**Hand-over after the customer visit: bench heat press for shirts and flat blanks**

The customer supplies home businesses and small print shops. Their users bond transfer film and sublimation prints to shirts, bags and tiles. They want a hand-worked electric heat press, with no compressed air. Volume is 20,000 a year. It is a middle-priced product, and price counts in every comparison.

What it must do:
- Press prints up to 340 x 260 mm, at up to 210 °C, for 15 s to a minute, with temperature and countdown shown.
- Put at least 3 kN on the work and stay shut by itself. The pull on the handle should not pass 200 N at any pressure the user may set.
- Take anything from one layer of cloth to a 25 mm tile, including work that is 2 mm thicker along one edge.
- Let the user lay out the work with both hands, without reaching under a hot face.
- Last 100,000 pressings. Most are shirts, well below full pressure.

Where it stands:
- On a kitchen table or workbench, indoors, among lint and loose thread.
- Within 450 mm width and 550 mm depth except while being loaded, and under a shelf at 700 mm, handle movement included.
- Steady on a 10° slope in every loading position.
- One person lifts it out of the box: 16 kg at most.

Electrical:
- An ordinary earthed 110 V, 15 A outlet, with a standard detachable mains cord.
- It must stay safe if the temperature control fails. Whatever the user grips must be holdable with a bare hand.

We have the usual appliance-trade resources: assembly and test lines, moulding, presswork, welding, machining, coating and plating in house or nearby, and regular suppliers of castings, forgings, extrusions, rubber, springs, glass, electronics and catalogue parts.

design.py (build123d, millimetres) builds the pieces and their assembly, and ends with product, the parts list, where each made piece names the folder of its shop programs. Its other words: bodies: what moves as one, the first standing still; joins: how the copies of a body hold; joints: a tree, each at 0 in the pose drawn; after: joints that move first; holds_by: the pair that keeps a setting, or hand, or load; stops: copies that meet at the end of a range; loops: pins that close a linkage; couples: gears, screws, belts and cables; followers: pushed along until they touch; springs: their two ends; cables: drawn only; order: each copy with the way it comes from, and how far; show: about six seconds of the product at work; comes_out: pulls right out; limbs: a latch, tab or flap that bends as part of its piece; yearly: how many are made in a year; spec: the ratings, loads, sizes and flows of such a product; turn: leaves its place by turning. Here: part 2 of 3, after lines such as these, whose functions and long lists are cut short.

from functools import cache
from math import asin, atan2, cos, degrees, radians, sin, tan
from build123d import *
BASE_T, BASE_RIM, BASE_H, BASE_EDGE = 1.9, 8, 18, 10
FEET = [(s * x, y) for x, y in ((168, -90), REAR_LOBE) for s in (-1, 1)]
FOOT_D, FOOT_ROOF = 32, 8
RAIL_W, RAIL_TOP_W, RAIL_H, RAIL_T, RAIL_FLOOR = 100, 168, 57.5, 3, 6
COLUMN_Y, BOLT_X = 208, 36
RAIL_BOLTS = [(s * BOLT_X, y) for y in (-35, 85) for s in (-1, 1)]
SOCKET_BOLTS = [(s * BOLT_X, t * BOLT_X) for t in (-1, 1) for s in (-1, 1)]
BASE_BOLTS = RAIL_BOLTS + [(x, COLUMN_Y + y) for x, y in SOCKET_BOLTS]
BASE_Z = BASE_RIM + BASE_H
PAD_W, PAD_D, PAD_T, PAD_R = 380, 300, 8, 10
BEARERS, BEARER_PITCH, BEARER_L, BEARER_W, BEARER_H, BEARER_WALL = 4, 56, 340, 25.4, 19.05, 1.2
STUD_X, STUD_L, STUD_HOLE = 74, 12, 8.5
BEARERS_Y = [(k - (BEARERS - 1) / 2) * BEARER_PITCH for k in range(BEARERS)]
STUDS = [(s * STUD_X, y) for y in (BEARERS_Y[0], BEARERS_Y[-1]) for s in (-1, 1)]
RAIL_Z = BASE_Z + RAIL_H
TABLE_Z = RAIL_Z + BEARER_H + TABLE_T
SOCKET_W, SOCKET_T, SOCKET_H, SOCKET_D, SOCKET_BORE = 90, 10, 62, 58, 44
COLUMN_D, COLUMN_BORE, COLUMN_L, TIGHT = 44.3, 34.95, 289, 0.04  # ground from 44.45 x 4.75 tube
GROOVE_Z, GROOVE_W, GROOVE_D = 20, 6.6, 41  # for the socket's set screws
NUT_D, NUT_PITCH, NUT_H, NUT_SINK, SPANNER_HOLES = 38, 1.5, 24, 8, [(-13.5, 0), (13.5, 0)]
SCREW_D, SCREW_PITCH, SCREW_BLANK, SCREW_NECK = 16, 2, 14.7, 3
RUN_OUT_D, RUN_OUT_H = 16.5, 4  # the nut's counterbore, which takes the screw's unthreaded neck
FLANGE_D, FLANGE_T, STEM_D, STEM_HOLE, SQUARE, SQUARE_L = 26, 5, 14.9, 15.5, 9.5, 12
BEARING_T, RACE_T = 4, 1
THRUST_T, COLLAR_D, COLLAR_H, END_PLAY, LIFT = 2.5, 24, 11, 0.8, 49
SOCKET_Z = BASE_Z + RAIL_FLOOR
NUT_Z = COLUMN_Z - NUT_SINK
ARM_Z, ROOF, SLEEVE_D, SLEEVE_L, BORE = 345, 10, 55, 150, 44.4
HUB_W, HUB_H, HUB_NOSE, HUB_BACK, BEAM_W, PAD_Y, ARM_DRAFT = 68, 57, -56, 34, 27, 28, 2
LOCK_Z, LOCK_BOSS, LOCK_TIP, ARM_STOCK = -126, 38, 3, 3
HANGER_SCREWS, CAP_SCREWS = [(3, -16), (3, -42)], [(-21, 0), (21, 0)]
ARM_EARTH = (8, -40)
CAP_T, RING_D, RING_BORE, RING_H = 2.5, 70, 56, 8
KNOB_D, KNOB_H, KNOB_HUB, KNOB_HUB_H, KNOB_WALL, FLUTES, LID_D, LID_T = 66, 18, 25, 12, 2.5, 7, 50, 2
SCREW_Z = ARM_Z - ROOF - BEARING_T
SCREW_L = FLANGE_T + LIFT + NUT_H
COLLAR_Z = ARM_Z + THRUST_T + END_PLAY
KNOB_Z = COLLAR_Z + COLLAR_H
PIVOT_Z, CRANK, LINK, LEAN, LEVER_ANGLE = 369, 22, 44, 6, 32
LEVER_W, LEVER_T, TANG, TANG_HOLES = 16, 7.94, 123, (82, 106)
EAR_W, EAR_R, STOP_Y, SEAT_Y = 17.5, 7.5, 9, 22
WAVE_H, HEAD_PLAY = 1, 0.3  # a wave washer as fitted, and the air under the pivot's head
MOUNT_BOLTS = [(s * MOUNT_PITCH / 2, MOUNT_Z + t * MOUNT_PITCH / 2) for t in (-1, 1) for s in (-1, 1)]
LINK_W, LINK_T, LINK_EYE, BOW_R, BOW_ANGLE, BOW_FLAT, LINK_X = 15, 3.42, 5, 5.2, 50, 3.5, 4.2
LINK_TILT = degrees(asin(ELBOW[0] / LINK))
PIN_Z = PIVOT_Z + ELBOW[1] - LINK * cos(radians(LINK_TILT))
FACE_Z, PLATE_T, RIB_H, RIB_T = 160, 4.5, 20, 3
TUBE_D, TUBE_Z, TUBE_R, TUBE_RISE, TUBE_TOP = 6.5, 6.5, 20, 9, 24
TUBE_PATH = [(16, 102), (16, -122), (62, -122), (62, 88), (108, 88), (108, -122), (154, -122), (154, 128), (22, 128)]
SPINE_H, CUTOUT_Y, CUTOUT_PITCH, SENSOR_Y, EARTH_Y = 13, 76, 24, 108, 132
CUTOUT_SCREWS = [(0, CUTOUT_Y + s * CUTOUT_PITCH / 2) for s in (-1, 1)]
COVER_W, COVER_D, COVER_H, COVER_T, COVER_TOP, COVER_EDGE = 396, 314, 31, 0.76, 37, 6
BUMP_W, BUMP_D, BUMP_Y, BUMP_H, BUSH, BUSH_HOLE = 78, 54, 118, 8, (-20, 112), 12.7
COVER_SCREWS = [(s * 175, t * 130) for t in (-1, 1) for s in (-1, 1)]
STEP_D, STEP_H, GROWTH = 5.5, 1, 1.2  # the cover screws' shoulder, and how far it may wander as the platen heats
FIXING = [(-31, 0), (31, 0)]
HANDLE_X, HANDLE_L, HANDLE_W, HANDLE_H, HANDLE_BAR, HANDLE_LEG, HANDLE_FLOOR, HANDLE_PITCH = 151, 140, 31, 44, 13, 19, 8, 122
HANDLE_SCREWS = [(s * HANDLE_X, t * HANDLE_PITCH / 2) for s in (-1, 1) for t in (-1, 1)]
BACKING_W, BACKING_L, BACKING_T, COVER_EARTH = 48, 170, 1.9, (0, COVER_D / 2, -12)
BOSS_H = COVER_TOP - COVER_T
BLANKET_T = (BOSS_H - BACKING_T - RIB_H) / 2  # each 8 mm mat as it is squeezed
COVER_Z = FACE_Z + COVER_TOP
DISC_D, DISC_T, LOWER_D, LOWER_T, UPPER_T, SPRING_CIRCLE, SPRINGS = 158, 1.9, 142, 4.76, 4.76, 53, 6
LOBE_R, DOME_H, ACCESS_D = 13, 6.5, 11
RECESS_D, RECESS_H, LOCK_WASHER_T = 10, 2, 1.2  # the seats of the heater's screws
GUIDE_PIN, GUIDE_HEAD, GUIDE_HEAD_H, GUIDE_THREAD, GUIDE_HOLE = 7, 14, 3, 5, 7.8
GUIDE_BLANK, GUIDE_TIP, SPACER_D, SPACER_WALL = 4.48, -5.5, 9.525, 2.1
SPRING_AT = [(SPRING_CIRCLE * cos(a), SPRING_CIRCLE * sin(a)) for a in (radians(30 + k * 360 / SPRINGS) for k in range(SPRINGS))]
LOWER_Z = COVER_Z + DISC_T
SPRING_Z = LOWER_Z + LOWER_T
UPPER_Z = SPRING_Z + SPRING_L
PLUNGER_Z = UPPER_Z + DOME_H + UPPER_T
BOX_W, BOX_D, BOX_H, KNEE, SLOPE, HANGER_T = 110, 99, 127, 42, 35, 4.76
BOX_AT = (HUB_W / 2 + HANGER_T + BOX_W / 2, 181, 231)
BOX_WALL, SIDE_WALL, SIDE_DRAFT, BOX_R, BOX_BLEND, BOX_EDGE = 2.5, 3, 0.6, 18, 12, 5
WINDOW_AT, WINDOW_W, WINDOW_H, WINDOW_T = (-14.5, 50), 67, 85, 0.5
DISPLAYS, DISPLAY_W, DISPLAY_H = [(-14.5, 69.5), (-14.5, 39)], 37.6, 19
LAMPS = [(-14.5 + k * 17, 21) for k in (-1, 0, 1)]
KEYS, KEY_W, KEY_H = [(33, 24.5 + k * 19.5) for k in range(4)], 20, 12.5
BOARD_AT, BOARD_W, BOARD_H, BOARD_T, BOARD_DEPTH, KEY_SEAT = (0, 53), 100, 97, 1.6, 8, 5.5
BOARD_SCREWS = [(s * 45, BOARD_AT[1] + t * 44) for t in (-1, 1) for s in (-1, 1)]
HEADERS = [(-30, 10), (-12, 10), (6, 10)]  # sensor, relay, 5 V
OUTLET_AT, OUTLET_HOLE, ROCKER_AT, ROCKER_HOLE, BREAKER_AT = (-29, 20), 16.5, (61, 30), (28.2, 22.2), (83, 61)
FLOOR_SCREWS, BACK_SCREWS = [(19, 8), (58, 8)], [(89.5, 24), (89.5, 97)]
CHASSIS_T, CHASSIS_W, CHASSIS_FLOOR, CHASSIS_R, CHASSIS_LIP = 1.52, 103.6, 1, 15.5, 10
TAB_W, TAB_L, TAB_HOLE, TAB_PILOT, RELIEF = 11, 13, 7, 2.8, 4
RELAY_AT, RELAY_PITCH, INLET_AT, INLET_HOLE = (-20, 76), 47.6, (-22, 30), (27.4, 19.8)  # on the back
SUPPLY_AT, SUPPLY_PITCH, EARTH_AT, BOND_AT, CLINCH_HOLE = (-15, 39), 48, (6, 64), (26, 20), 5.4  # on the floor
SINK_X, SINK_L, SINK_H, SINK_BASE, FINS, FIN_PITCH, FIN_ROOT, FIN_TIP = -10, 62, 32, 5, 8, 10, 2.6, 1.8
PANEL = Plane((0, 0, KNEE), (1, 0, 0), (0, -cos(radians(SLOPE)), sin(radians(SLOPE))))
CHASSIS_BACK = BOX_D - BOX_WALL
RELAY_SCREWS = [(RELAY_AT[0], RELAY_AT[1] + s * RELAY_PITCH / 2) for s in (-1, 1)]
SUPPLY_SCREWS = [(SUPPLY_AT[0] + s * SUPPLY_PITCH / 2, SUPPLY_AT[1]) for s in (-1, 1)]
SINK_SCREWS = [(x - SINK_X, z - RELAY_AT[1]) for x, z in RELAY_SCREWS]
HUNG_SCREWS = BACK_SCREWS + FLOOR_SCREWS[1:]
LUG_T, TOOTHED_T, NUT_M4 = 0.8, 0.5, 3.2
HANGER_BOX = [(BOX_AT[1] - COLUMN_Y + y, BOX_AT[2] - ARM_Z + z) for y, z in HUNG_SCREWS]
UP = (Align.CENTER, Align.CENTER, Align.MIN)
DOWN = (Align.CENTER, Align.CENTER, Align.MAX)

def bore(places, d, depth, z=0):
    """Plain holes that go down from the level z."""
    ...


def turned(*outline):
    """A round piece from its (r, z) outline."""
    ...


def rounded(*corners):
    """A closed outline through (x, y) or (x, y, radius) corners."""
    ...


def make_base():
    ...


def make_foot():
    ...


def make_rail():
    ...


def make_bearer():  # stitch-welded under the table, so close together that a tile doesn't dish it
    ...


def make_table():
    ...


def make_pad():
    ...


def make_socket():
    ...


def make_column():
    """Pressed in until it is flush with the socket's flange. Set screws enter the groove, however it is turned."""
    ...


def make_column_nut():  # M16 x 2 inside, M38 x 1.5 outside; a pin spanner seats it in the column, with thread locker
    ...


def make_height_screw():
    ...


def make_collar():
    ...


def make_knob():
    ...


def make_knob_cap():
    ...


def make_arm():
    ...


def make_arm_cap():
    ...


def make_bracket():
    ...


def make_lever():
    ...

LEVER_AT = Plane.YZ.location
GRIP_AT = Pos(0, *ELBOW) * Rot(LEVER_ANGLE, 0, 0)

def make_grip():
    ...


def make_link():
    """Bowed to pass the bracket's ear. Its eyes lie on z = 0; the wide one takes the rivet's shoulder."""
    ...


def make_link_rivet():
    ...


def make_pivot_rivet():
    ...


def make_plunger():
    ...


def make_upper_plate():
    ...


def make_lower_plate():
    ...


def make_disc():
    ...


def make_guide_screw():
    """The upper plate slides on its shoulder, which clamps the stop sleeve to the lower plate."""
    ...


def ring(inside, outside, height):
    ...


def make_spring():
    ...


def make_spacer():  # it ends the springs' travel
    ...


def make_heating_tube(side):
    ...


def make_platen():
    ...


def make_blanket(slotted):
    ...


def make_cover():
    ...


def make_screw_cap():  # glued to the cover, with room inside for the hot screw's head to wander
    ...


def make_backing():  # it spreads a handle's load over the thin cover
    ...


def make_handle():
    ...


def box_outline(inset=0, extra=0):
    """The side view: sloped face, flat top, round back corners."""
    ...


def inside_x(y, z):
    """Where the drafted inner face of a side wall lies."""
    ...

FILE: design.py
def housing_room():
    with BuildPart() as room:
        with BuildSketch(Plane.YZ):
            add(box_outline(BOX_WALL))
            Polygon((BOX_WALL, -9), (BOX_D + 9, -9), (BOX_D + 9, BOX_H - 1), (BOX_D - 10, BOX_H - 1), (BOX_D - 10, 30), (BOX_WALL, 30), align=None)
        extrude(amount=BOX_W / 2, both=True)
        with BuildSketch(PANEL):
            Rectangle(BOX_W - 2 * SIDE_WALL, 400)
        extrude(amount=-150, taper=-SIDE_DRAFT, mode=Mode.INTERSECT)
        with Locations(PANEL.offset(-BOARD_DEPTH)), Locations(*BOARD_SCREWS):  # board bosses
            Cone(2.6, 2.8, BOARD_DEPTH - 2, align=UP, mode=Mode.SUBTRACT)
            Cylinder(0.85, BOARD_DEPTH - 2, align=UP)
    return room.part


def side_holes(side):
    """Screw holes in both side walls; rocker and breaker in the right one."""
    with BuildPart() as holes:
        with BuildSketch(Plane.YZ.offset(side * (BOX_W / 2 + 1))):
            with Locations(*FLOOR_SCREWS, *BACK_SCREWS):
                Circle(1.9)
            if side > 0:
                with Locations(ROCKER_AT):
                    Rectangle(*ROCKER_HOLE)
                with Locations(BREAKER_AT):
                    Circle(5.6)
        extrude(amount=-side * (SIDE_WALL + 1.5))
    return holes.part


def housing_upright():
    with BuildPart() as housing:
        with BuildSketch(Plane.YZ):
            add(box_outline(extra=30))
        extrude(amount=BOX_W / 2, both=True)
        fillet([e for f in housing.faces().filter_by(Plane.YZ) for e in f.edges() if e.center().Z > 0 and e.center().Y < BOX_D], BOX_EDGE)
        with BuildSketch(Plane.YZ):
            add(rounded((-1, 0), (BOX_D, 0, BOX_R), (BOX_D, BOX_H, BOX_R), (-1, BOX_H)))
        extrude(amount=BOX_W, both=True, mode=Mode.INTERSECT)
        add([housing_room(), side_holes(1), side_holes(-1)], mode=Mode.SUBTRACT)
        with Locations(Plane.XZ), Locations(OUTLET_AT):
            Hole(OUTLET_HOLE / 2, BOX_WALL)
        with BuildSketch(PANEL):
            add(window_openings())
            with Locations(*KEYS):
                SlotOverall(KEY_W + 0.6, KEY_H + 0.6)
        extrude(amount=-BOX_WALL, mode=Mode.SUBTRACT)
    return housing.part


def make_housing():
    """Its z is square to the sloped face, the way it leaves the mould."""
    return Part(PANEL.to_local_coords(housing_upright()).solids())


def window_openings():
    with BuildSketch() as openings:
        with Locations(*DISPLAYS):
            RectangleRounded(DISPLAY_W + 0.8, DISPLAY_H + 0.8, 0.6)
        with Locations(*LAMPS):
            Circle(1.7)
    return openings.sketch


def make_window():
    with BuildPart() as window:
        with BuildSketch():
            with Locations(WINDOW_AT):
                RectangleRounded(WINDOW_W, WINDOW_H, 5)
            add(window_openings(), mode=Mode.SUBTRACT)
        extrude(amount=WINDOW_T)
    return window.part


def keypad_block(inset):
    with BuildPart() as block:
        with BuildSketch():
            with Locations((KEYS[0][0], (KEYS[0][1] + KEYS[-1][1]) / 2)):
                RectangleRounded(KEY_W + 8 - 3 * inset, KEYS[-1][1] - KEYS[0][1] + 19 - 3 * inset, 3 - 1.5 * inset)
        extrude(amount=BOARD_DEPTH - BOX_WALL - inset, taper=2)
    return block.part


def keypad_room():  # the hollow over the board, with a seat for a switch's button under each key
    with BuildPart() as room:
        add(keypad_block(1))
        with Locations(*KEYS):
            Cone(4.3, 4, KEY_SEAT, align=UP)
    return room.part


def make_keypad():
    """Four keys on a web that lies between the board and the housing."""
    with BuildPart() as keypad:
        add(keypad_block(0))
        with BuildSketch(Plane.XY.offset(BOARD_DEPTH - BOX_WALL)):
            with Locations(*KEYS):
                SlotOverall(KEY_W, KEY_H)
        extrude(amount=BOX_WALL + 2, taper=2)
        fillet(keypad.edges().group_by(Axis.Z)[-1], 1.2)
        add(keypad_room(), mode=Mode.SUBTRACT)
    return keypad.part


def make_board():
    with BuildPart() as board:
        with Locations(BOARD_AT):
            Box(BOARD_W, BOARD_H, BOARD_T, align=UP)
        add(bore(BOARD_SCREWS, 2.7, BOARD_T, BOARD_T), mode=Mode.SUBTRACT)
    return board.part


def tab_x(y, z):
    """The outer face of the chassis tab at that screw."""
    return round(inside_x(y, z) - 0.1, 1)


def chassis_tab(reach):
    """A tab bent up from the plane z = 0, with its screw hole."""
    t = CHASSIS_T
    with BuildPart() as tab:
        with BuildSketch(Plane.XZ):
            add(rounded((reach - 5, 0), (reach, 0, 2 * t), (reach, TAB_L), (reach - t, TAB_L), (reach - t, t, t), (reach - 5, t)))
        extrude(amount=TAB_W / 2, both=True)
        with Locations(Plane((reach, 0, TAB_HOLE), z_dir=(1, 0, 0))):
            Hole(TAB_PILOT / 2, 2)
    return tab.part


def make_chassis():  # floor and back of the controller
    t, r, floor, back, top = CHASSIS_T, CHASSIS_R, CHASSIS_FLOOR, CHASSIS_BACK, BOX_H - BOX_WALL
    front, lip = BOX_WALL + 0.3, back - r - CHASSIS_LIP
    with BuildPart() as chassis:
        with BuildSketch(Plane.YZ):
            add(rounded((front, floor), (back, floor, r), (back, top, r), (lip, top), (lip, top - t), (back - t, top - t, r - t), (back - t, floor + t, r - t), (front, floor + t)))
        extrude(amount=CHASSIS_W / 2, both=True)
        for y, z in FLOOR_SCREWS + BACK_SCREWS:
            reach = tab_x(y, z)
            wall = Pos(0, y, floor) if (y, z) in FLOOR_SCREWS else Pos(0, back, z) * Rot(90, 0, 0)
            for turn in (0, 180):
                with Locations(wall * Rot(0, 0, turn)):
                    with Locations((reach - RELIEF, 0, 0)):
                        Box(10, TAB_W + 3, 2 * t + 1, align=(Align.MIN, Align.CENTER, Align.CENTER), mode=Mode.SUBTRACT)
                    add(chassis_tab(reach))
        add([bore(SUPPLY_SCREWS + [EARTH_AT], 4.5, t, floor + t), bore([BOND_AT], CLINCH_HOLE, t, floor + t)], mode=Mode.SUBTRACT)
        with BuildSketch(Plane.XZ.offset(-back)):
            with Locations(*RELAY_SCREWS):
                Circle(2.25)
            with Locations(INLET_AT):
                RectangleRounded(*INLET_HOLE, 1)
        extrude(amount=t, mode=Mode.SUBTRACT)
    return chassis.part


def sink_section():
    xs, root, tip = [(k - (FINS - 1) / 2) * FIN_PITCH for k in range(FINS)], FIN_ROOT / 2, FIN_TIP / 2
    fins = [p for x in xs[::-1] for p in ((x + root, SINK_BASE, 1), (x + tip, SINK_H, 0.6), (x - tip, SINK_H, 0.6), (x - root, SINK_BASE, 1))]
    return rounded((xs[0] - root, 0, 0.6), (xs[-1] + root, 0, 0.6), *fins[1:-1])


def make_sink():  # the relay's screws draw it against the chassis, which is bare there and has thermal paste on both sides
    with BuildPart() as sink:
        add(sink_section())
        extrude(amount=SINK_L / 2, both=True)
        with Locations(Plane.XZ), Locations(*SINK_SCREWS):
            Hole(2, SINK_BASE)
    return sink.part


def make_hanger():  # the plate between arm and controller
    (y, high), (_, low) = HANGER_SCREWS
    back, foot = HANGER_BOX[0][0] + 8, HANGER_BOX[2][1] - 8
    with BuildPart() as hanger:
        add(rounded((y - 10, high + 10, 4), (y - 10, low - 12, 6), (HANGER_BOX[2][0] - 10, foot, 6), (back, foot, 18), (back, high + 10, 6)))
        extrude(amount=HANGER_T)
        add([bore(HANGER_SCREWS[:1], 5.5, HANGER_T, HANGER_T), bore(HANGER_BOX, 3.8, HANGER_T, HANGER_T)], mode=Mode.SUBTRACT)
        with Locations((*HANGER_SCREWS[1], HANGER_T)):
            CounterSinkHole(2.75, 5.7, counter_sink_angle=90)
    return hanger.part


# ---------------------------------------------------------------- bought parts

def hexagon(across, height, hole=0):
    with BuildPart() as nut:
        with BuildSketch():
            RegularPolygon(across / 2, 6, major_radius=False)
        extrude(amount=height)
        edge = 0.08 * across
        add(turned((hole / 2, 0), (across / 2, 0), (across / 2 + edge, edge * 0.7), (across / 2 + edge, height - edge * 0.7), (across / 2, height), (hole / 2, height)), mode=Mode.INTERSECT)
    return nut.part


def make_bolt(length):  # ISO 4017 M8
    with BuildPart() as bolt:
        add(hexagon(13, 5.3))
        Cylinder(4, length, align=DOWN)
    return bolt.part


def make_screw(d, length, head, height, key=0, point=False):
    """A round head with a cross recess, or with a socket for a hexagon key."""
    with BuildPart() as screw:
        Cylinder(head / 2, height, align=UP)
        fillet(screw.edges().sort_by(Axis.Z)[-1], 0.8 if height == d else height * 0.6)
        with BuildSketch(Plane.XY.offset(height)):
            if key:
                RegularPolygon(key / 2, 6, major_radius=False)
            else:
                Rectangle(head * 0.5, head * 0.12)
                Rectangle(head * 0.12, head * 0.5)
        extrude(amount=-height * 0.55, mode=Mode.SUBTRACT)
        tip = 0.8 * d if point else 0.1 * d
        add(turned((0, 0), (0, -length), (0.1 * d if point else 0.4 * d, -length), (d / 2, tip - length), (d / 2, 0)))
    return screw.part


def make_sunk_screw():  # ISO 10642 M5 x 12
    return turned((0, 0), (5.6, 0), (2.5, -3.1), (2.5, -12), (0, -12)) - extrude(RegularPolygon(1.5, 6, major_radius=False), -1.9)


def make_step_screw():  # it is tightened on its shoulder and leaves the cover free to slide
    return make_screw(4, 10 + STEP_H, 10, 2.4) + unit((0, 0, -STEP_H, 0, STEP_D))


def make_set_screw():  # ISO 4026 M6 x 8
    return turned((0, 0), (3, 0), (3, -7.4), (2.4, -8), (0, -8)) - extrude(RegularPolygon(1.5, 6, major_radius=False), -3)


def make_spring_pin(d, length):
    return turned((0.3 * d, 0), (0.42 * d, 0), (d / 2, 0.2 * d), (d / 2, length - 0.2 * d), (0.42 * d, length), (0.3 * d, length))


def make_lock_nut(across, height, d, top):  # ISO 7040
    return hexagon(across, height, d) + turned((d / 2, height), (0.47 * across, height), (0.4 * across, top), (d / 2, top))


def make_wing_nut():  # DIN 315 M6
    with BuildPart() as nut:
        Cone(6, 4.8, 7.8, align=UP)
        with BuildSketch(Plane.XZ):
            Polygon((3.5, 2.8), (5.5, 2.8), (15, 13.8), (10.2, 15.6), (3.5, 7.8), align=None)
            mirror(about=Plane.YZ)
        extrude(amount=1.2, both=True)
        Hole(3)
    return nut.part


def make_lock_knob():
    with BuildPart() as knob:
        with Locations((0, 0, LOCK_TIP)):
            Cylinder(4, 20 - LOCK_TIP, align=UP)
        with Locations((0, 0, 20)):
            Cylinder(8, 12, align=UP)
        with BuildSketch(Plane.XY.offset(30)) as star:
            Circle(19)
            with PolarLocations(21, 5):
                Circle(7, mode=Mode.SUBTRACT)
            fillet(star.vertices(), 3)
        extrude(amount=12)
    return knob.part


def unit(*blocks):
    """A bought unit from blocks: (x, y, z from, z to, width, depth), or a diameter in place of the last two."""
    with BuildPart() as part:
        for x, y, low, high, *size in blocks:
            with Locations((x, y, low)):
                Box(*size, high - low, align=UP) if len(size) == 2 else Cylinder(size[0] / 2, high - low, align=UP)
    return part.part


def make_display():
    with BuildPart() as display:
        Box(DISPLAY_W, DISPLAY_H, BOARD_DEPTH, align=UP)
        with BuildSketch(Plane.XY.offset(BOARD_DEPTH)):
            with GridLocations(12.7, 0, 3, 1):
                with GridLocations(0, 6.4, 1, 3):
                    Rectangle(5, 1.3)
                with GridLocations(6.8, 6.4, 2, 2):
                    Rectangle(1.3, 5)
        extrude(amount=-0.4, mode=Mode.SUBTRACT)
    return display.part


def make_rocker():
    with BuildPart() as rocker:
        with BuildSketch(Plane.XZ):
            Polygon((-13, -1.5), (13, -1.5), (13, 4), (0, 3), (-13, 4), align=None)
            Circle(13, mode=Mode.INTERSECT)
        extrude(amount=9, both=True)
    return rocker.part


ROCKER_TABS, ROCKER_TILT = [(-8, -5), (-8, 5), (8, -5), (8, 5)], 6.5
BREAKER_TABS, INLET_TABS = [(0, -8), (0, 8)], [(-7, -3), (7, -3), (0, 4)]
RELAY_TERMINALS, SUPPLY_TERMINALS = [(-14, -22), (14, -22), (-14, 22), (14, 22)], [(-13, -5), (-13, 5), (13, -5), (13, 5)]
OUTLET_PINS = [(4.5 * cos(radians(72 * k)), 4.5 * sin(radians(72 * k))) for k in range(5)]
ROCKER_WALL, BREAKER_WALL = (BOX_W / 2 - inside_x(y - 14, z + 14) for y, z in (ROCKER_AT, BREAKER_AT))


def make_switch_body():
    body = unit((0, 0, 0, 2, 35, 27), (0, 0, -18, 0, 28, 22), (0, 0, -ROCKER_WALL - 2, -ROCKER_WALL, 29.2, 8), *[(*p, -27, -18, 0.8, 6.3) for p in ROCKER_TABS])
    return body - unit((0, 0, -3, 2, 26.1, 18.1))

def make_breaker():
    wall = BREAKER_WALL
    return unit((0, 0, 5, 10, 6.5), (0, 0, -wall, 5, 11), (0, 0, -wall - 26, -wall, 14, 28), *[(*p, -36, -wall - 26, 6.3, 0.8) for p in BREAKER_TABS])


def make_outlet():
    return unit((0, 0, 0, 2, 20), (0, 0, -9, 9, 16), *[(*p, -15, -9, 2) for p in OUTLET_PINS])


def make_plug():
    with BuildPart() as plug:
        add(turned((8, 0), (10.5, 0), (10.5, 9), (9.5, 10), (8, 11), (8, 28), (8.5, 29), (8.5, 36), (6, 40), (0, 40), (0, 7), (8, 7)))
        with PolarLocations(12.5, 8):
            Cylinder(3, 10, align=UP, mode=Mode.SUBTRACT)
    return plug.part


def make_inlet():  # IEC 60320 C14 for a detachable mains cord
    body = unit((0, 0, 0, 3, 31, 24), (0, 0, -18, 0, 26.6, 19), (0, 0, -CHASSIS_T - 2, -CHASSIS_T, 28.4, 8), *[(*p, -26, -18, 0.8, 4.8) for p in INLET_TABS])
    mouth = rounded((-12.25, -8.25), (12.25, -8.25), (12.25, 3.5), (7.5, 8.25), (-7.5, 8.25), (-12.25, 3.5))
    return body - Pos(0, 0, -14) * extrude(mouth, 17) + unit((-7, -2, -14, -2, 2, 4), (7, -2, -14, -2, 2, 4), (0, 2, -14, 1, 2, 4))


def make_relay():
    body = unit((0, 0, 0, 21, 45, 60), *[(*p, 21, 23, 8) for p in RELAY_TERMINALS])
    return body - unit(*[b for s in (-1, 1) for b in ((0, s * 24, 4, 23, 15, 16), (0, s * RELAY_PITCH / 2, 0, 4, 4.5))])


def make_supply():
    body = unit((0, 0, 0, 4, 58, 12), (0, 0, 0, 16, 34, 22), *[(*p, 16, 19, 3) for p in SUPPLY_TERMINALS])
    return body - unit(*[(s * SUPPLY_PITCH / 2, 0, 0, 4, 4.5) for s in (-1, 1)])

def make_cutout():  # its tabs lie flat, so that their receptacles stay under the cover
    body = unit((0, 0, 0, 0.8, 8, 31), (0, 0, 0, 11, 16), (-10, 0, 11, 11.8, 12, 4.8), (10, 0, 11, 11.8, 12, 4.8))
    return body - unit(*[(0, s * CUTOUT_PITCH / 2, 0, 1, 3.4) for s in (-1, 1)])


def make_sensor():
    return unit((0, 0, 0, 0.8, 7), (0, 4, 0, 0.8, 4, 4), (0, 10, 0, 4, 4, 10)) - unit((0, 0, 0, 1, 3.4))


def make_bush():
    r = BUSH_HOLE / 2
    return turned((3.5, 4), (6.5, 4), (8, 2.5), (8, 0), (r - 0.05, 0), (r - 0.05, -COVER_T), (r + 0.5, -COVER_T), (r - 0.8, -6), (3.5, -6))


# ---------------------------------------------------------------- places

def facing(point, way, x_dir=None):
    return Plane(origin=point, x_dir=x_dir, z_dir=way).location


ARM, BOX, PIVOT, FACE = Pos(0, COLUMN_Y, ARM_Z), Pos(*BOX_AT), Pos(0, 0, PIVOT_Z), Pos(0, 0, FACE_Z)
FASCIA, FLIP = BOX * PANEL.location, Rot(180, 0, 0)
BOARD = FASCIA * Pos(0, 0, -BOARD_DEPTH)
LINKS = Pos(0, 0, PIN_Z) * Rot(-LINK_TILT, 0, 0) * Pos(0, 0, LINK / 2)
ROCKER, BREAKER = (BOX * facing((BOX_W / 2, *p), (1, 0, 0), (0, 1, 0)) for p in (ROCKER_AT, BREAKER_AT))
OUTLET = BOX * facing((OUTLET_AT[0], 0, OUTLET_AT[1]), (0, -1, 0), (1, 0, 0))
INLET = BOX * facing((INLET_AT[0], CHASSIS_BACK, INLET_AT[1]), (0, 1, 0), (-1, 0, 0))
RELAY = BOX * facing((RELAY_AT[0], CHASSIS_BACK - CHASSIS_T, RELAY_AT[1]), (0, -1, 0), (1, 0, 0))
SUPPLY, EARTH, BOND = (BOX * Pos(*p, CHASSIS_FLOOR + CHASSIS_T) for p in (SUPPLY_AT, EARTH_AT, BOND_AT))
UNDER_CHASSIS, LOCK = Pos(0, 0, -CHASSIS_T) * FLIP, ARM * facing((0, COLUMN_D / 2, LOCK_Z), (0, 1, 0))
CUTOUT, SENSOR, PLATEN_EARTH = (FACE * Pos(0, y, SPINE_H) for y in (CUTOUT_Y, SENSOR_Y, EARTH_Y))
OUTLET_BUSH, COVER_STUD = Pos(*BUSH, COVER_Z + BUMP_H), Pos(0, 0, COVER_Z) * facing(COVER_EARTH, (0, 1, 0))
# An earth screw bears on a toothed washer over its lug. An earth stud is locked to its sheet by a washer and nut of its own, and takes lug, washer and nut on top.
EARTH_SEATS = [PLATEN_EARTH, ARM * facing((-HUB_W / 2, *ARM_EARTH), (-1, 0, 0)), BOND * UNDER_CHASSIS]
EARTH_STUDS = [EARTH, COVER_STUD * Pos(0, 0, -COVER_T) * FLIP]
EARTH_LUGS = EARTH_SEATS + [place * Pos(0, 0, TOOTHED_T + NUT_M4) for place in EARTH_STUDS]
RELAY_FIXINGS, SUPPLY_FIXINGS = [RELAY * Pos(0, s * RELAY_PITCH / 2, 0) for s in (-1, 1)], [SUPPLY * Pos(s * SUPPLY_PITCH / 2, 0, 0) for s in (-1, 1)]
SIDE_SCREWS = [BOX * facing((s * BOX_W / 2, y, z), (s, 0, 0)) for s, at in ((1, FLOOR_SCREWS + BACK_SCREWS), (-1, FLOOR_SCREWS[:1])) for y, z in at]

if __name__ == "__main__":
    foot, bearer, pad, link, link_rivet, handle = make_foot(), make_bearer(), make_pad(), make_link(), make_link_rivet(), make_handle()
    spring, spacer, guide_screw, display, wing_nut = make_spring(), make_spacer(), make_guide_screw(), make_display(), make_wing_nut()
    m8x16, m8x20, m8x30, m8_cap = make_bolt(16), make_bolt(20), make_bolt(30), make_screw(8, 16, 13, 8, key=6)
    m3x6, m3x8, m4x8, m4x10 = make_screw(3, 6, 5.6, 2.4), make_screw(3, 8, 5.6, 2.4), make_screw(4, 8, 8, 3.1), make_screw(4, 10, 8, 3.1)
    m4x16, step_screw, set_screw, screw_cap = make_screw(4, 16, 8, 3.1), make_step_screw(), make_set_screw(), make_screw_cap()
    m5x12, m5x20, backing = make_screw(5, 12, 9.5, 3.7), make_screw(5, 20, 9.5, 3.7), make_backing()
    m5_button, board_screw = make_screw(5, 12, 9.5, 2.75, key=3), make_screw(2.2, 6.5, 4.2, 1.8, point=True)
    side_screw, long_screw = make_screw(3.5, 9.5, 6.6, 2.9, point=True), make_screw(3.5, 13, 6.6, 2.9, point=True)
    m4_nut, m5_nut, foot_nut, m8_nut = hexagon(7, NUT_M4, 4), hexagon(8, 4.7, 5), make_lock_nut(8, 4.7, 5, 6.2), make_lock_nut(13, 6.8, 8, 9.2)
    m5_washer, wide_washer, lug, toothed_washer = ring(5.3, 10, 1), ring(8.4, 24, 2), ring(4.3, 8, LUG_T), ring(4.3, 8, TOOTHED_T)
    wave_washer, lock_washer = ring(7.4, 14, WAVE_H), ring(5.1, 9.2, LOCK_WASHER_T)
    stud, lamp = unit((0, 0, 0, 0.8, 7.5), (0, 0, 0.8, STUD_L, 6)), unit((0, 0, 0, 4, 4), (0, 0, 4, BOARD_DEPTH + 0.5, 3))
    column = Pos(0, COLUMN_Y, 0)
    assembly = Compound(children=[
        Pos(0, 0, BASE_Z) * make_base(),  # Base-1
        *[Pos(*p) * foot for p in FEET],  # Foot
        *[Pos(*p, BASE_Z) * m5x20 for p in FEET],  # Foot screw
        *[Pos(*p, BASE_Z - BASE_T - FOOT_ROOF) * FLIP * m5_washer for p in FEET],  # M5 washer
        *[Pos(*p, BASE_Z - BASE_T - FOOT_ROOF - 1) * FLIP * foot_nut for p in FEET],  # Foot nut
        Pos(0, 0, BASE_Z) * make_rail(),  # Table rail-1
        *[Pos(*p, SOCKET_Z) * m8x20 for p in RAIL_BOLTS],  # Rail bolt
        column * Pos(0, 0, SOCKET_Z) * make_socket(),  # Column socket-1
        *[column * Pos(*p, SOCKET_Z + SOCKET_T) * m8x30 for p in SOCKET_BOLTS],  # Socket bolt
        *[Pos(*p, BASE_Z - BASE_T) * FLIP * m8_nut for p in BASE_BOLTS],  # M8 nut
        *[Pos(0, y, RAIL_Z + BEARER_H / 2) * bearer for y in BEARERS_Y],  # Table bearer
        Pos(0, 0, TABLE_Z) * make_table(),  # Table-1
        *[Pos(*p, RAIL_Z) * FLIP * stud for p in STUDS],  # Table stud
        *[Pos(*p, RAIL_Z - RAIL_T) * Rot(180, 0, 90) * wing_nut for p in STUDS],  # Wing nut
        Pos(0, 0, TABLE_Z) * pad,  # Silicone pad-1
        Pos(0, 0, TABLE_Z + PAD_T) * pad,  # Foam pad-1
        column * Pos(0, 0, SOCKET_Z) * make_column(),  # Column-1
        *[column * facing((0, s * (GROOVE_D / 2 + 8), SOCKET_Z + GROOVE_Z), (0, s, 0)) * set_screw for s in (-1, 1)],  # Set screw
        column * Pos(0, 0, NUT_Z - NUT_H / 2) * make_column_nut(),  # Column nut-1
        column * Pos(0, 0, SCREW_Z) * make_height_screw(),  # Height screw-1
        column * Pos(0, 0, SCREW_Z - SCREW_L) * FLIP * wide_washer,  # Wide washer-1
        column * Pos(0, 0, SCREW_Z - SCREW_L - 2) * FLIP * m8_cap,  # M8 cap screw-1
        column * Pos(0, 0, SCREW_Z) * ring(15, 28, BEARING_T - RACE_T),  # Thrust bearing-1
        column * Pos(0, 0, ARM_Z - ROOF - RACE_T) * ring(15, 28, RACE_T),  # Thrust race-1
        ARM * ring(15, 28, THRUST_T),  # Thrust washer-1
        column * Pos(0, 0, COLLAR_Z + COLLAR_H / 2) * make_collar(),  # Thrust collar-1
        column * facing((0, -COLLAR_D / 2, COLLAR_Z + COLLAR_H / 2), (0, 1, 0)) * make_spring_pin(5, COLLAR_D),  # Collar pin-1
        column * Pos(0, 0, KNOB_Z) * make_knob(),  # Pressure knob-1
        column * Pos(0, 0, KNOB_Z + KNOB_HUB_H + KNOB_WALL) * m5x12,  # Knob screw-1
        column * Pos(0, 0, KNOB_Z + KNOB_HUB_H + KNOB_H - LID_T) * make_knob_cap(),  # Knob cap-1
        ARM * make_arm(),  # Swing arm-1
        ARM * make_arm_cap(),  # Arm cap-1
        *[ARM * Pos(*p, CAP_T) * m3x8 for p in CAP_SCREWS],  # Arm cap screw
        LOCK * make_lock_knob(),  # Lock knob-1
        LOCK * unit((0, 0, 0, LOCK_TIP, 6)),  # Lock tip-1
        PIVOT * make_bracket(),  # Clamp bracket-1
        *[PIVOT * facing((x, SEAT_Y, z), (0, -1, 0)) * m8x16 for x, z in MOUNT_BOLTS],  # Bracket bolt
        PIVOT * facing((EAR_W / 2 + HEAD_PLAY, 0, 0), (1, 0, 0)) * make_pivot_rivet(),  # Pivot rivet-1
        *[PIVOT * facing((s * LEVER_T / 2, 0, 0), (s, 0, 0)) * wave_washer for s in (-1, 1)],  # Wave washer
        PIVOT * LEVER_AT * make_lever(),  # Lever-1
        PIVOT * GRIP_AT * make_grip(),  # Grip-1
        *[LINKS * facing((s * LINK_X, 0, 0), (s, 0, 0), (0, 1, 0)) * link for s in (1, -1)],  # Link
        *[LINKS * facing((s * (LINK_X + LINK_T), 0, s * LINK / 2), (s, 0, 0)) * link_rivet for s in (1, -1)],  # Link rivet
        Pos(0, 0, PLUNGER_Z) * make_plunger(),  # Plunger-1
        Pos(0, 0, UPPER_Z) * make_upper_plate(),  # Upper spring plate-1
        Pos(0, 0, UPPER_Z + DOME_H) * FLIP * wide_washer,  # Wide washer-2
        Pos(0, 0, UPPER_Z + DOME_H - 2) * FLIP * m8_cap,  # M8 cap screw-2
        Pos(0, 0, LOWER_Z) * make_lower_plate(),  # Lower spring plate-1
        *[Pos(*p, SPRING_Z) * guide_screw for p in SPRING_AT],  # Guide screw
        *[Pos(*p, SPRING_Z) * spacer for p in SPRING_AT],  # Stop sleeve
        *[Pos(*p, SPRING_Z) * spring for p in SPRING_AT],  # Spring
        Pos(0, 0, COVER_Z) * make_disc(),  # Heater disc-1
        *[Pos(*p, SPRING_Z - RECESS_H) * lock_washer for p in FIXING],  # Lock washer
        *[Pos(*p, SPRING_Z - RECESS_H + LOCK_WASHER_T) * m5x20 for p in FIXING],  # Heater screw
        FACE * make_platen(),  # Platen-1
        FACE * make_heating_tube(1),  # Right heating tube-1
        FACE * make_heating_tube(-1),  # Left heating tube-1
        CUTOUT * make_cutout(),  # Thermal cutout-1
        SENSOR * make_sensor(),  # Temperature sensor-1
        *[FACE * Pos(*p, SPINE_H + 0.8) * m3x6 for p in CUTOUT_SCREWS + [(0, SENSOR_Y)]],  # M3 screw
        *[place * lug for place in EARTH_LUGS],  # Earth lug
        *[place * toothed_washer for place in [p * Pos(0, 0, LUG_T) for p in EARTH_LUGS] + EARTH_STUDS],  # Toothed washer
        *[place * Pos(0, 0, LUG_T + TOOTHED_T) * m4x8 for place in EARTH_SEATS],  # Earth screw
        *[place * m4x16 for place in (EARTH * UNDER_CHASSIS, COVER_STUD)],  # Earth stud
        *[place * Pos(0, 0, z) * m4_nut for place in EARTH_STUDS for z in (TOOTHED_T, 2 * TOOTHED_T + NUT_M4 + LUG_T)],  # Earth nut
        FACE * Pos(0, 0, RIB_H) * make_blanket(slotted=True),  # Slotted insulation-1
        FACE * Pos(0, 0, RIB_H + BLANKET_T) * make_blanket(slotted=False),  # Insulation-1
        Pos(0, 0, COVER_Z) * make_cover(),  # Cover-1
        *[FACE * Pos(*p, BOSS_H + STEP_H) * step_screw for p in COVER_SCREWS],  # Cover screw
        *[Pos(*p, COVER_Z) * screw_cap for p in COVER_SCREWS],  # Screw cap
        OUTLET_BUSH * make_bush(),  # Cord bush-1
        *[Pos(s * HANDLE_X, 0, COVER_Z) * handle for s in (-1, 1)],  # Bridge handle
        *[Pos(s * HANDLE_X, 0, COVER_Z - COVER_T - BACKING_T) * backing for s in (-1, 1)],  # Handle backing
        *[Pos(*p, COVER_Z + HANDLE_FLOOR) * m5x20 for p in HANDLE_SCREWS],  # Handle screw
        *[Pos(*p, COVER_Z - COVER_T - BACKING_T) * FLIP * m5_nut for p in HANDLE_SCREWS],  # M5 nut
        ARM * Plane.YZ.offset(HUB_W / 2).location * make_hanger(),  # Controller hanger-1
        ARM * facing((HUB_W / 2 + HANGER_T, *HANGER_SCREWS[0]), (1, 0, 0)) * m5_button,  # Hanger screw-1
        ARM * facing((HUB_W / 2 + HANGER_T - 0.1, *HANGER_SCREWS[1]), (1, 0, 0)) * make_sunk_screw(),  # Sunk screw-1
        FASCIA * make_housing(),  # Controller housing-1
        FASCIA * make_window(),  # Window-1
        BOARD * make_keypad(),  # Keypad-1
        BOARD * Pos(0, 0, -BOARD_T) * make_board(),  # Control board-1
        BOARD * Pos(*DISPLAYS[0]) * display,  # Temperature display-1
        BOARD * Pos(*DISPLAYS[1]) * display,  # Time display-1
        *[BOARD * Pos(*p) * lamp for p in LAMPS],  # Lamp
        *[BOARD * Pos(*p, -BOARD_T) * FLIP * board_screw for p in BOARD_SCREWS],  # Board screw
        ROCKER * make_switch_body(),  # Mains switch-1
        ROCKER * Rot(0, -ROCKER_TILT, 0) * make_rocker(),  # Rocker-1
        BREAKER * make_breaker(),  # Breaker-1
        BREAKER * ring(11.2, 24, 0.5),  # Breaker plate-1
        BREAKER * Pos(0, 0, 0.5) * hexagon(14, 2.5, 11),  # Breaker nut-1
        OUTLET * make_outlet(),  # Heater socket-1
        OUTLET * Pos(0, 0, -BOX_WALL) * FLIP * hexagon(19, 3, 16),  # Socket nut-1
        OUTLET * Pos(0, 0, 2) * make_plug(),  # Heater plug-1

        BOX * make_chassis(),  # Controller chassis-1
        INLET * make_inlet(),  # Mains inlet-1
        RELAY * make_relay(),  # Power relay-1
        SUPPLY * make_supply(),  # Power supply-1
        BOX * Pos(SINK_X, CHASSIS_BACK, RELAY_AT[1]) * make_sink(),  # Heat sink-1
        BOND * turned((2, -0.9), (CLINCH_HOLE / 2, -0.9), (CLINCH_HOLE / 2, 0), (3.95, 0), (3.95, 2), (2, 2)),  # Clinch nut-1
        *[place * m4x10 for place in [p * Pos(0, 0, 4) for p in RELAY_FIXINGS] + [p * UNDER_CHASSIS for p in SUPPLY_FIXINGS]],  # M4 screw
        *[place * Pos(0, 0, 4) * m4_nut for place in SUPPLY_FIXINGS],  # M4 nut
        *[place * side_screw for place in SIDE_SCREWS],  # Side screw
        *[BOX * facing((-BOX_W / 2 - HANGER_T, y, z), (-1, 0, 0)) * long_screw for y, z in HUNG_SCREWS],  # Long side screw
    ])

PINK, BLACK, PINK_PLASTIC = "#e6b0e8 paint", "black paint", "#e6b0e8 plastic"
LIVE, NEUTRAL, GREEN, SIGNAL = "black rubber", "white rubber", "#1c6b4a rubber", "red rubber"


def made(name, material, finish, **more):
    return {name: {"folder": name.lower().replace(" ", "_"), "material": material, "finish": finish, **more}}


def bought(name, what, finish=None, material=None, grams=None, **more):
    given = {"bought": what, "finish": finish, "material": material, "grams": grams, **more}
    return {name: {key: value for key, value in given.items() if value}}


def thread(male, d, pitch, z0, z1, x=0, y=0):
    return {"male": male, "d": d, "pitch": pitch, "from": [x, y, z0], "to": [x, y, z1]}


def copies(name, last, first=1):
    return [f"{name}-{k}" for k in range(first, last + 1)]


def put(names, way=None, travel=40):
    step = {"put": [names] if isinstance(names, str) else names}
    return step | {"from": list(way), "travel": travel} if way else step


def group(name, *steps):
    return {"group": name, "steps": list(steps)}


def end(place, x, y, z, way=(0, 0, 1), body="head"):
    """A cable's end on a terminal of the unit that lies at place."""
    return [body, list((place * Pos(x, y, z)).position), list(Plane(place).from_local_coords(way) - place.position)]


def wire(finish, start, stop, *between, d=2.4):
    return {"d": d, "finish": finish, "through": [start, *between, [stop[0], stop[1], [-v for v in stop[2]]]]}

TOP, BELOW, RIGHT, LEFT, FRONT, REAR = (0, 0, 1), (0, 0, -1), (1, 0, 0), (-1, 0, 0), (0, -1, 0), (0, 1, 0)
OUT, IN = tuple(PANEL.z_dir), tuple(-PANEL.z_dir)
inlet, rocker = [end(INLET, *p, -26, BELOW) for p in INLET_TABS], [end(ROCKER, *p, -27, BELOW) for p in ROCKER_TABS]
breaker, outlet = [end(BREAKER, *p, -36, BELOW) for p in BREAKER_TABS], [end(OUTLET, *p, -15, BELOW) for p in OUTLET_PINS]
relay, supply = [end(RELAY, *p, 23) for p in RELAY_TERMINALS], [end(SUPPLY, *p, 19) for p in SUPPLY_TERMINALS]
header = [end(BOARD, u + s * 1.25, v, -BOARD_T, BELOW) for u, v in HEADERS for s in (-1, 1)]
tubes = [end(FACE, s * x, y, TUBE_TOP + 5, body="platen") for x, y in (TUBE_PATH[0], TUBE_PATH[-1]) for s in (1, -1)]
cutout, sensor = [end(CUTOUT, s * 16, 0, 11.4, (s, 0, 0), "platen") for s in (1, -1)], [end(SENSOR, s, 13, 4, body="platen") for s in (1, -1)]
cord = end(OUTLET_BUSH, 0, 0, -6, BELOW, "platen")
platen_earth, arm_earth, bond, chassis_earth, cover_earth = (end(place, 4, 0, LUG_T / 2, (1, 0, 0.5), body) for place, body in zip(EARTH_LUGS, ("platen", "head", "head", "head", "platen")))
PLATEN_PARTS = ["Platen-1", "Right heating tube-1", "Left heating tube-1", "Thermal cutout-1", "Temperature sensor-1", *copies("M3 screw", 3), "Earth lug-1", "Toothed washer-1",
                "Earth screw-1", "Slotted insulation-1", "Insulation-1", "Cover-1", *copies("Cover screw", 4), *copies("Screw cap", 4), "Cord bush-1", *copies("Bridge handle", 2), *copies("Handle screw", 4),
                *copies("Handle backing", 2), *copies("M5 nut", 4), "Earth stud-2", "Earth lug-5", "Toothed washer-5", "Toothed washer-7", *copies("Earth nut", 4, 3),
                "Heater disc-1", *copies("Heater screw", 2), *copies("Lock washer", 2), "Lower spring plate-1", *copies("Guide screw", SPRINGS), *copies("Stop sleeve", SPRINGS),
                *copies("Spring", SPRINGS)]
CONTROLLER_PARTS = ["Controller hanger-1", "Hanger screw-1", "Sunk screw-1", "Controller housing-1", "Window-1", "Keypad-1", "Control board-1", "Temperature display-1",
                    "Time display-1", *copies("Lamp", 3), *copies("Board screw", 4), "Mains switch-1", "Breaker-1", "Breaker plate-1", "Breaker nut-1",
                    "Heater socket-1", "Socket nut-1", "Heater plug-1", "Controller chassis-1", "Mains inlet-1", "Power relay-1", "Heat sink-1", "Power supply-1",
                    *copies("M4 screw", 4), *copies("M4 nut", 2), *copies("Side screw", 5), *copies("Long side screw", 3), "Clinch nut-1", "Earth screw-3", "Earth stud-1",
                    *copies("Earth lug", 4, 3), *copies("Toothed washer", 4, 3), "Toothed washer-6", *copies("Earth nut", 2)]
BEARING, LOCK_KNOB = "needle thrust bearing AXK 1528 with two AS 1528 washers, 15 x 28 x 4", "star knob 38 with nylon-tipped M8 x 20 stud"
SWITCH, BREAKER_NAME = "rocker switch, two-pole, lit, 125 V 20 A", "push-to-reset circuit breaker 125 V 15 A"

product = {
    "name": "Swing-away heat press",
    "yearly": 20000,
    "pieces": {
        **made("Base", "structural steel S355", PINK), **made("Foot", "rubber NR", "black rubber"), **made("Table rail", "aluminium 6061-T6", "aluminium"),
        **made("Table bearer", "mild steel S235", PINK), **made("Table", "mild steel S235", PINK), **made("Silicone pad", "silicone", "#f0e4d0 rubber"),
        **made("Foam pad", "foam", "#2b2b2b rubber"),  # silicone sponge
        **made("Column socket", "ductile iron", PINK),
        **made("Column", "structural steel S355", "chrome", threads=[thread(False, NUT_D, NUT_PITCH, COLUMN_L - NUT_SINK - NUT_H, COLUMN_L)]),
        **made("Column nut", "brass C360", "brass", threads=[thread(False, SCREW_D, SCREW_PITCH, -NUT_H / 2, NUT_H / 2 - RUN_OUT_H), thread(True, NUT_D, NUT_PITCH, -NUT_H / 2, NUT_H / 2)]),
        **made("Height screw", "bolt steel 23MnB4", "blackened steel", threads=[thread(True, SCREW_D, SCREW_PITCH, -SCREW_L, -FLANGE_T - SCREW_NECK)]),
        **made("Thrust collar", "free-cutting steel 11SMnPb30", "blackened steel"),
        **made("Pressure knob", "ABS", PINK_PLASTIC), **made("Knob cap", "ABS", PINK_PLASTIC),
        **made("Swing arm", "ductile iron", PINK), **made("Clamp bracket", "ductile iron", BLACK),  # the bracket in EN-GJS-700-2
        **made("Arm cap", "ABS", PINK_PLASTIC), **made("Lever", "steel C45", "zinc steel"), **made("Grip", "PA6-GF30", "black plastic"),
        **made("Link", "steel C45", "zinc steel"), **made("Plunger", "steel C45", "chrome"),
        **made("Link rivet", "bolt steel 23MnB4", "zinc steel", set=True), **made("Pivot rivet", "bolt steel 23MnB4", "zinc steel", set=True),
        **made("Upper spring plate", "structural steel S355", BLACK),
        **made("Lower spring plate", "mild steel S235", BLACK, threads=[thread(False, GUIDE_THREAD, 0.8, 0, LOWER_T, *p) for p in SPRING_AT]),
        **made("Guide screw", "cold-heading steel C10C", "zinc steel", threads=[thread(True, GUIDE_THREAD, 0.8, GUIDE_TIP, 3)]),
        **made("Stop sleeve", "mild steel S235", "zinc steel"), **made("Spring", "spring steel", "zinc steel"), **made("Heater disc", "aluminium 5052-H32", PINK),
        **made("Platen", "aluminium A380", "light grey paint"),  # low-cure PTFE
        **made("Cover", "steel DC01", PINK), **made("Screw cap", "silicone", "black rubber"), **made("Bridge handle", "bakelite", "black plastic"), **made("Handle backing", "aluminium 5052-H32", "aluminium"),
        **made("Controller hanger", "aluminium 5052-H32", PINK), **made("Controller housing", "ABS V0", PINK_PLASTIC), **made("Controller chassis", "mild steel S235", PINK),
        **made("Window", "PC V0", "black plastic"), **made("Keypad", "silicone", "#4a4658 rubber"), **made("Control board", "FR4", "green"),
        **made("Heat sink", "aluminium 6063-T6", "aluminium", threads=[{**thread(False, 4, 0.7, 0, 0), "from": [x, 0, z], "to": [x, SINK_BASE, z]} for x, z in SINK_SCREWS]),
        **bought("Foot screw", "ISO7045 M5x20"), **bought("M5 washer", "ISO7089 M5"), **bought("M5 nut", "ISO4032 M5"), **bought("Foot nut", "ISO7040 M5"),
        **bought("Rail bolt", "ISO4017 M8x20"), **bought("Bracket bolt", "ISO4017 M8x16"),
        **bought("Socket bolt", "ISO4017 M8x30"), **bought("M8 nut", "ISO7040 M8"), **bought("Set screw", "ISO4026 M6x8"), **bought("Wing nut", "DIN315 M6"),
        **bought("Table stud", "weld stud M6 x 12 (ISO 13918 PT)", "steel", "mild steel", 2.6, threads=[thread(True, 6, 1, 1.5, STUD_L)]),
        **bought("Thrust bearing", BEARING, "steel", "bearing steel", 7), **bought("Thrust race", BEARING, "steel", "bearing steel", 3),
        **bought("Wave washer", "wave washer 7.4 x 14 x 0.8 (DIN 137 B), 1.5 high when free, 600 N as fitted", "blackened steel", "spring steel", 0.7),
        **bought("Lock washer", "split lock washer 5.1 x 9.2 x 1.2 (DIN 127 B)", "steel", "stainless steel", 0.4),
        **bought("Toothed washer", "toothed lock washer 4.3 x 8 x 0.5 (DIN 6797 A)", "steel", "stainless steel", 0.1),
        **bought("Cover screw", "pan-head shoulder screw M4 x 10, shoulder 5.5 x 1", "steel", "stainless steel", 2, threads=[thread(True, 4, 0.7, -STEP_H, -STEP_H - 10)]),
        **bought("Earth stud", "ISO7045 M4x16"), **bought("Earth nut", "ISO4032 M4"), **bought("Clinch nut", "CLINCH M4"),
        **bought("Collar pin", "ISO 8752 spring pin 5 x 24", "blackened steel", "spring steel", 2.3),
        **bought("M8 cap screw", "socket cap screw M8 x 16 (ISO 4762) with locking patch", "blackened steel", "steel", 11, threads=[thread(True, 8, 1.25, 0, -16)]),
        **bought("Wide washer", "ISO 7093 wide washer 8.4 x 24 x 2", "zinc steel", "steel", 6), **bought("Thrust washer", "ISO7089 M14", "blackened steel"),
        **bought("Knob screw", "ISO7045 M5x12"), **bought("Arm cap screw", "ISO7045 M3x8"), **bought("Heater screw", "ISO7045 M5x20"), **bought("M3 screw", "ISO7045 M3x6"),
        **bought("Earth screw", "ISO7045 M4x8"), **bought("M4 screw", "ISO7045 M4x10"), **bought("M4 nut", "ISO4032 M4"), **bought("Handle screw", "ISO7045 M5x20"),
        **bought("Hanger screw", "ISO7380 M5x12", "blackened steel"), **bought("Sunk screw", "ISO10642 M5x12"),
        **bought("Board screw", "TAPPING 2.2x6.5"), **bought("Side screw", "TAPPING 3.5x9.5"),
        **bought("Long side screw", "TAPPING 3.5x13"), **bought("Earth lug", "M4 ring terminal for the earth wire, nickel-plated, 340 C", "steel", "steel", 0.3),
        **bought("Lock knob", LOCK_KNOB, "black plastic", "steel", 25, threads=[thread(True, 8, 1.25, LOCK_TIP, 20)]),
        **bought("Lock tip", LOCK_KNOB, "white plastic", "PA6", 0.1),  # it gives, so that the sleeve's wall takes the pressing load
        **bought("Right heating tube", "sheathed tubular heater 110 V 625 W, right-hand", "steel", "stainless steel", 150),
        **bought("Left heating tube", "sheathed tubular heater 110 V 625 W, left-hand", "steel", "stainless steel", 150),
        **bought("Insulation", "glass-fibre needle mat 8 mm, 550 C", "white", "glass fibre", 110),
        **bought("Slotted insulation", "glass-fibre needle mat 8 mm, 550 C, slotted", "white", "glass fibre", 105),  # each comes die-cut to its outline
        **bought("Thermal cutout", "ceramic bimetal thermal cut-out 260 C, 125 V 16 A", "white plastic", "ceramic", 6),
        **bought("Temperature sensor", "NTC thermistor 100k, 300 C, in a ring lug", "steel", "copper", 2),
        **bought("Cord bush", "snap-in strain-relief grommet and cord clamp for 7 mm cord, 200 C", "black plastic", "PPS-GF40", 2),
        **bought("Temperature display", "three-digit LED display 0.56 inch, red", "#c01818 plastic", "epoxy", 6),
        **bought("Time display", "three-digit LED display 0.56 inch, green", "#10a050 plastic", "epoxy", 6),
        **bought("Lamp", "red 3 mm indicator LED on a spacer", "#d03030 plastic", "epoxy", 0.3),
        **bought("Mains switch", SWITCH, "black plastic", "PA6", 12), **bought("Rocker", SWITCH, "#e01010 plastic", "PC", 2),
        **bought("Breaker", BREAKER_NAME, "black plastic", "bakelite", 18, threads=[thread(True, 11, 1, 0, 5)]),
        **bought("Breaker plate", "legend washer 11 x 24", "black paint", "aluminium", 1),
        **bought("Breaker nut", "panel nut M11 x 1", "chrome", "brass", 2, threads=[thread(False, 11, 1, 0, 2.5)]),
        **bought("Heater socket", "five-pole circular panel socket M16, 125 V 15 A", "black plastic", "PA6", 12, threads=[thread(True, 16, 1, 2, 9), thread(True, 16, 1, -9, 0)]),
        **bought("Socket nut", "panel nut M16 x 1", "chrome", "brass", 3, threads=[thread(False, 16, 1, 0, 3)]),
        **bought("Heater plug", "five-pole circular plug M16 with cord clamp, 125 V 15 A", "black plastic", "PA6", 18, threads=[thread(False, 16, 1, 0, 7)]),
        **bought("Mains inlet", "IEC 60320 C14 snap-in mains inlet, 125 V 15 A", "black plastic", "PA6", 10),
        **bought("Power relay", "solid-state relay 25 A, 3 to 32 V input", "light grey plastic", "aluminium", 100),
        **bought("Power supply", "potted power supply 110 V to 5 V 3 W, fused", "black plastic", "epoxy", 25),
    },
    "bodies": {
        "frame": ["Base-1"],
        "head": ["Swing arm-1", "Arm cap-1", *copies("Arm cap screw", 2), "Thrust race-1", "Thrust washer-1", "Clamp bracket-1", *copies("Bracket bolt", 4), "Pivot rivet-1",
                 *copies("Wave washer", 2), "Earth lug-2", "Toothed washer-2", "Earth screw-2", *CONTROLLER_PARTS],
        "knob": ["Height screw-1", "Thrust bearing-1", "Wide washer-1", "M8 cap screw-1", "Thrust collar-1", "Collar pin-1", "Pressure knob-1", "Knob screw-1", "Knob cap-1"],
        "lock": ["Lock knob-1", "Lock tip-1"],
        "rocker": ["Rocker-1"],
        "lever": ["Lever-1", "Grip-1"],
        "links": [*copies("Link", 2), *copies("Link rivet", 2)],
        "plunger": ["Plunger-1", "Upper spring plate-1", "Wide washer-2", "M8 cap screw-2"],
        "platen": PLATEN_PARTS,
    },
    "joins": [
        *[[bearer, "Table-1", "weld"] for bearer in copies("Table bearer", BEARERS)], *[[f"Table stud-{k}", f"Table bearer-{b}", "weld"] for k, b in enumerate((1, 1, BEARERS, BEARERS), 1)],
        ["Silicone pad-1", "Table-1", "rests"], ["Foam pad-1", "Silicone pad-1", "rests"], ["Column-1", "Column socket-1", "press"],
        ["Clinch nut-1", "Controller chassis-1", "press"], ["Collar pin-1", "Height screw-1", "press"], ["Knob cap-1", "Pressure knob-1", "glue"],
        ["Grip-1", "Lever-1", "overmould"], ["Pivot rivet-1", "Clamp bracket-1", "stake"], ["Link rivet-1", "Link-2", "stake"], ["Link rivet-2", "Link-1", "stake"],
        ["Platen-1", "Right heating tube-1", "overmould"], ["Platen-1", "Left heating tube-1", "overmould"],  # the tubes are cast in
        ["Cord bush-1", "Cover-1", "snap"], *[[cap, "Cover-1", "glue"] for cap in copies("Screw cap", 4)], ["Window-1", "Controller housing-1", "glue"], ["Mains switch-1", "Controller housing-1", "snap"], ["Mains inlet-1", "Controller chassis-1", "snap"],
        *[[part, "Control board-1", "solder"] for part in ["Temperature display-1", "Time display-1", *copies("Lamp", 3)]],
    ],
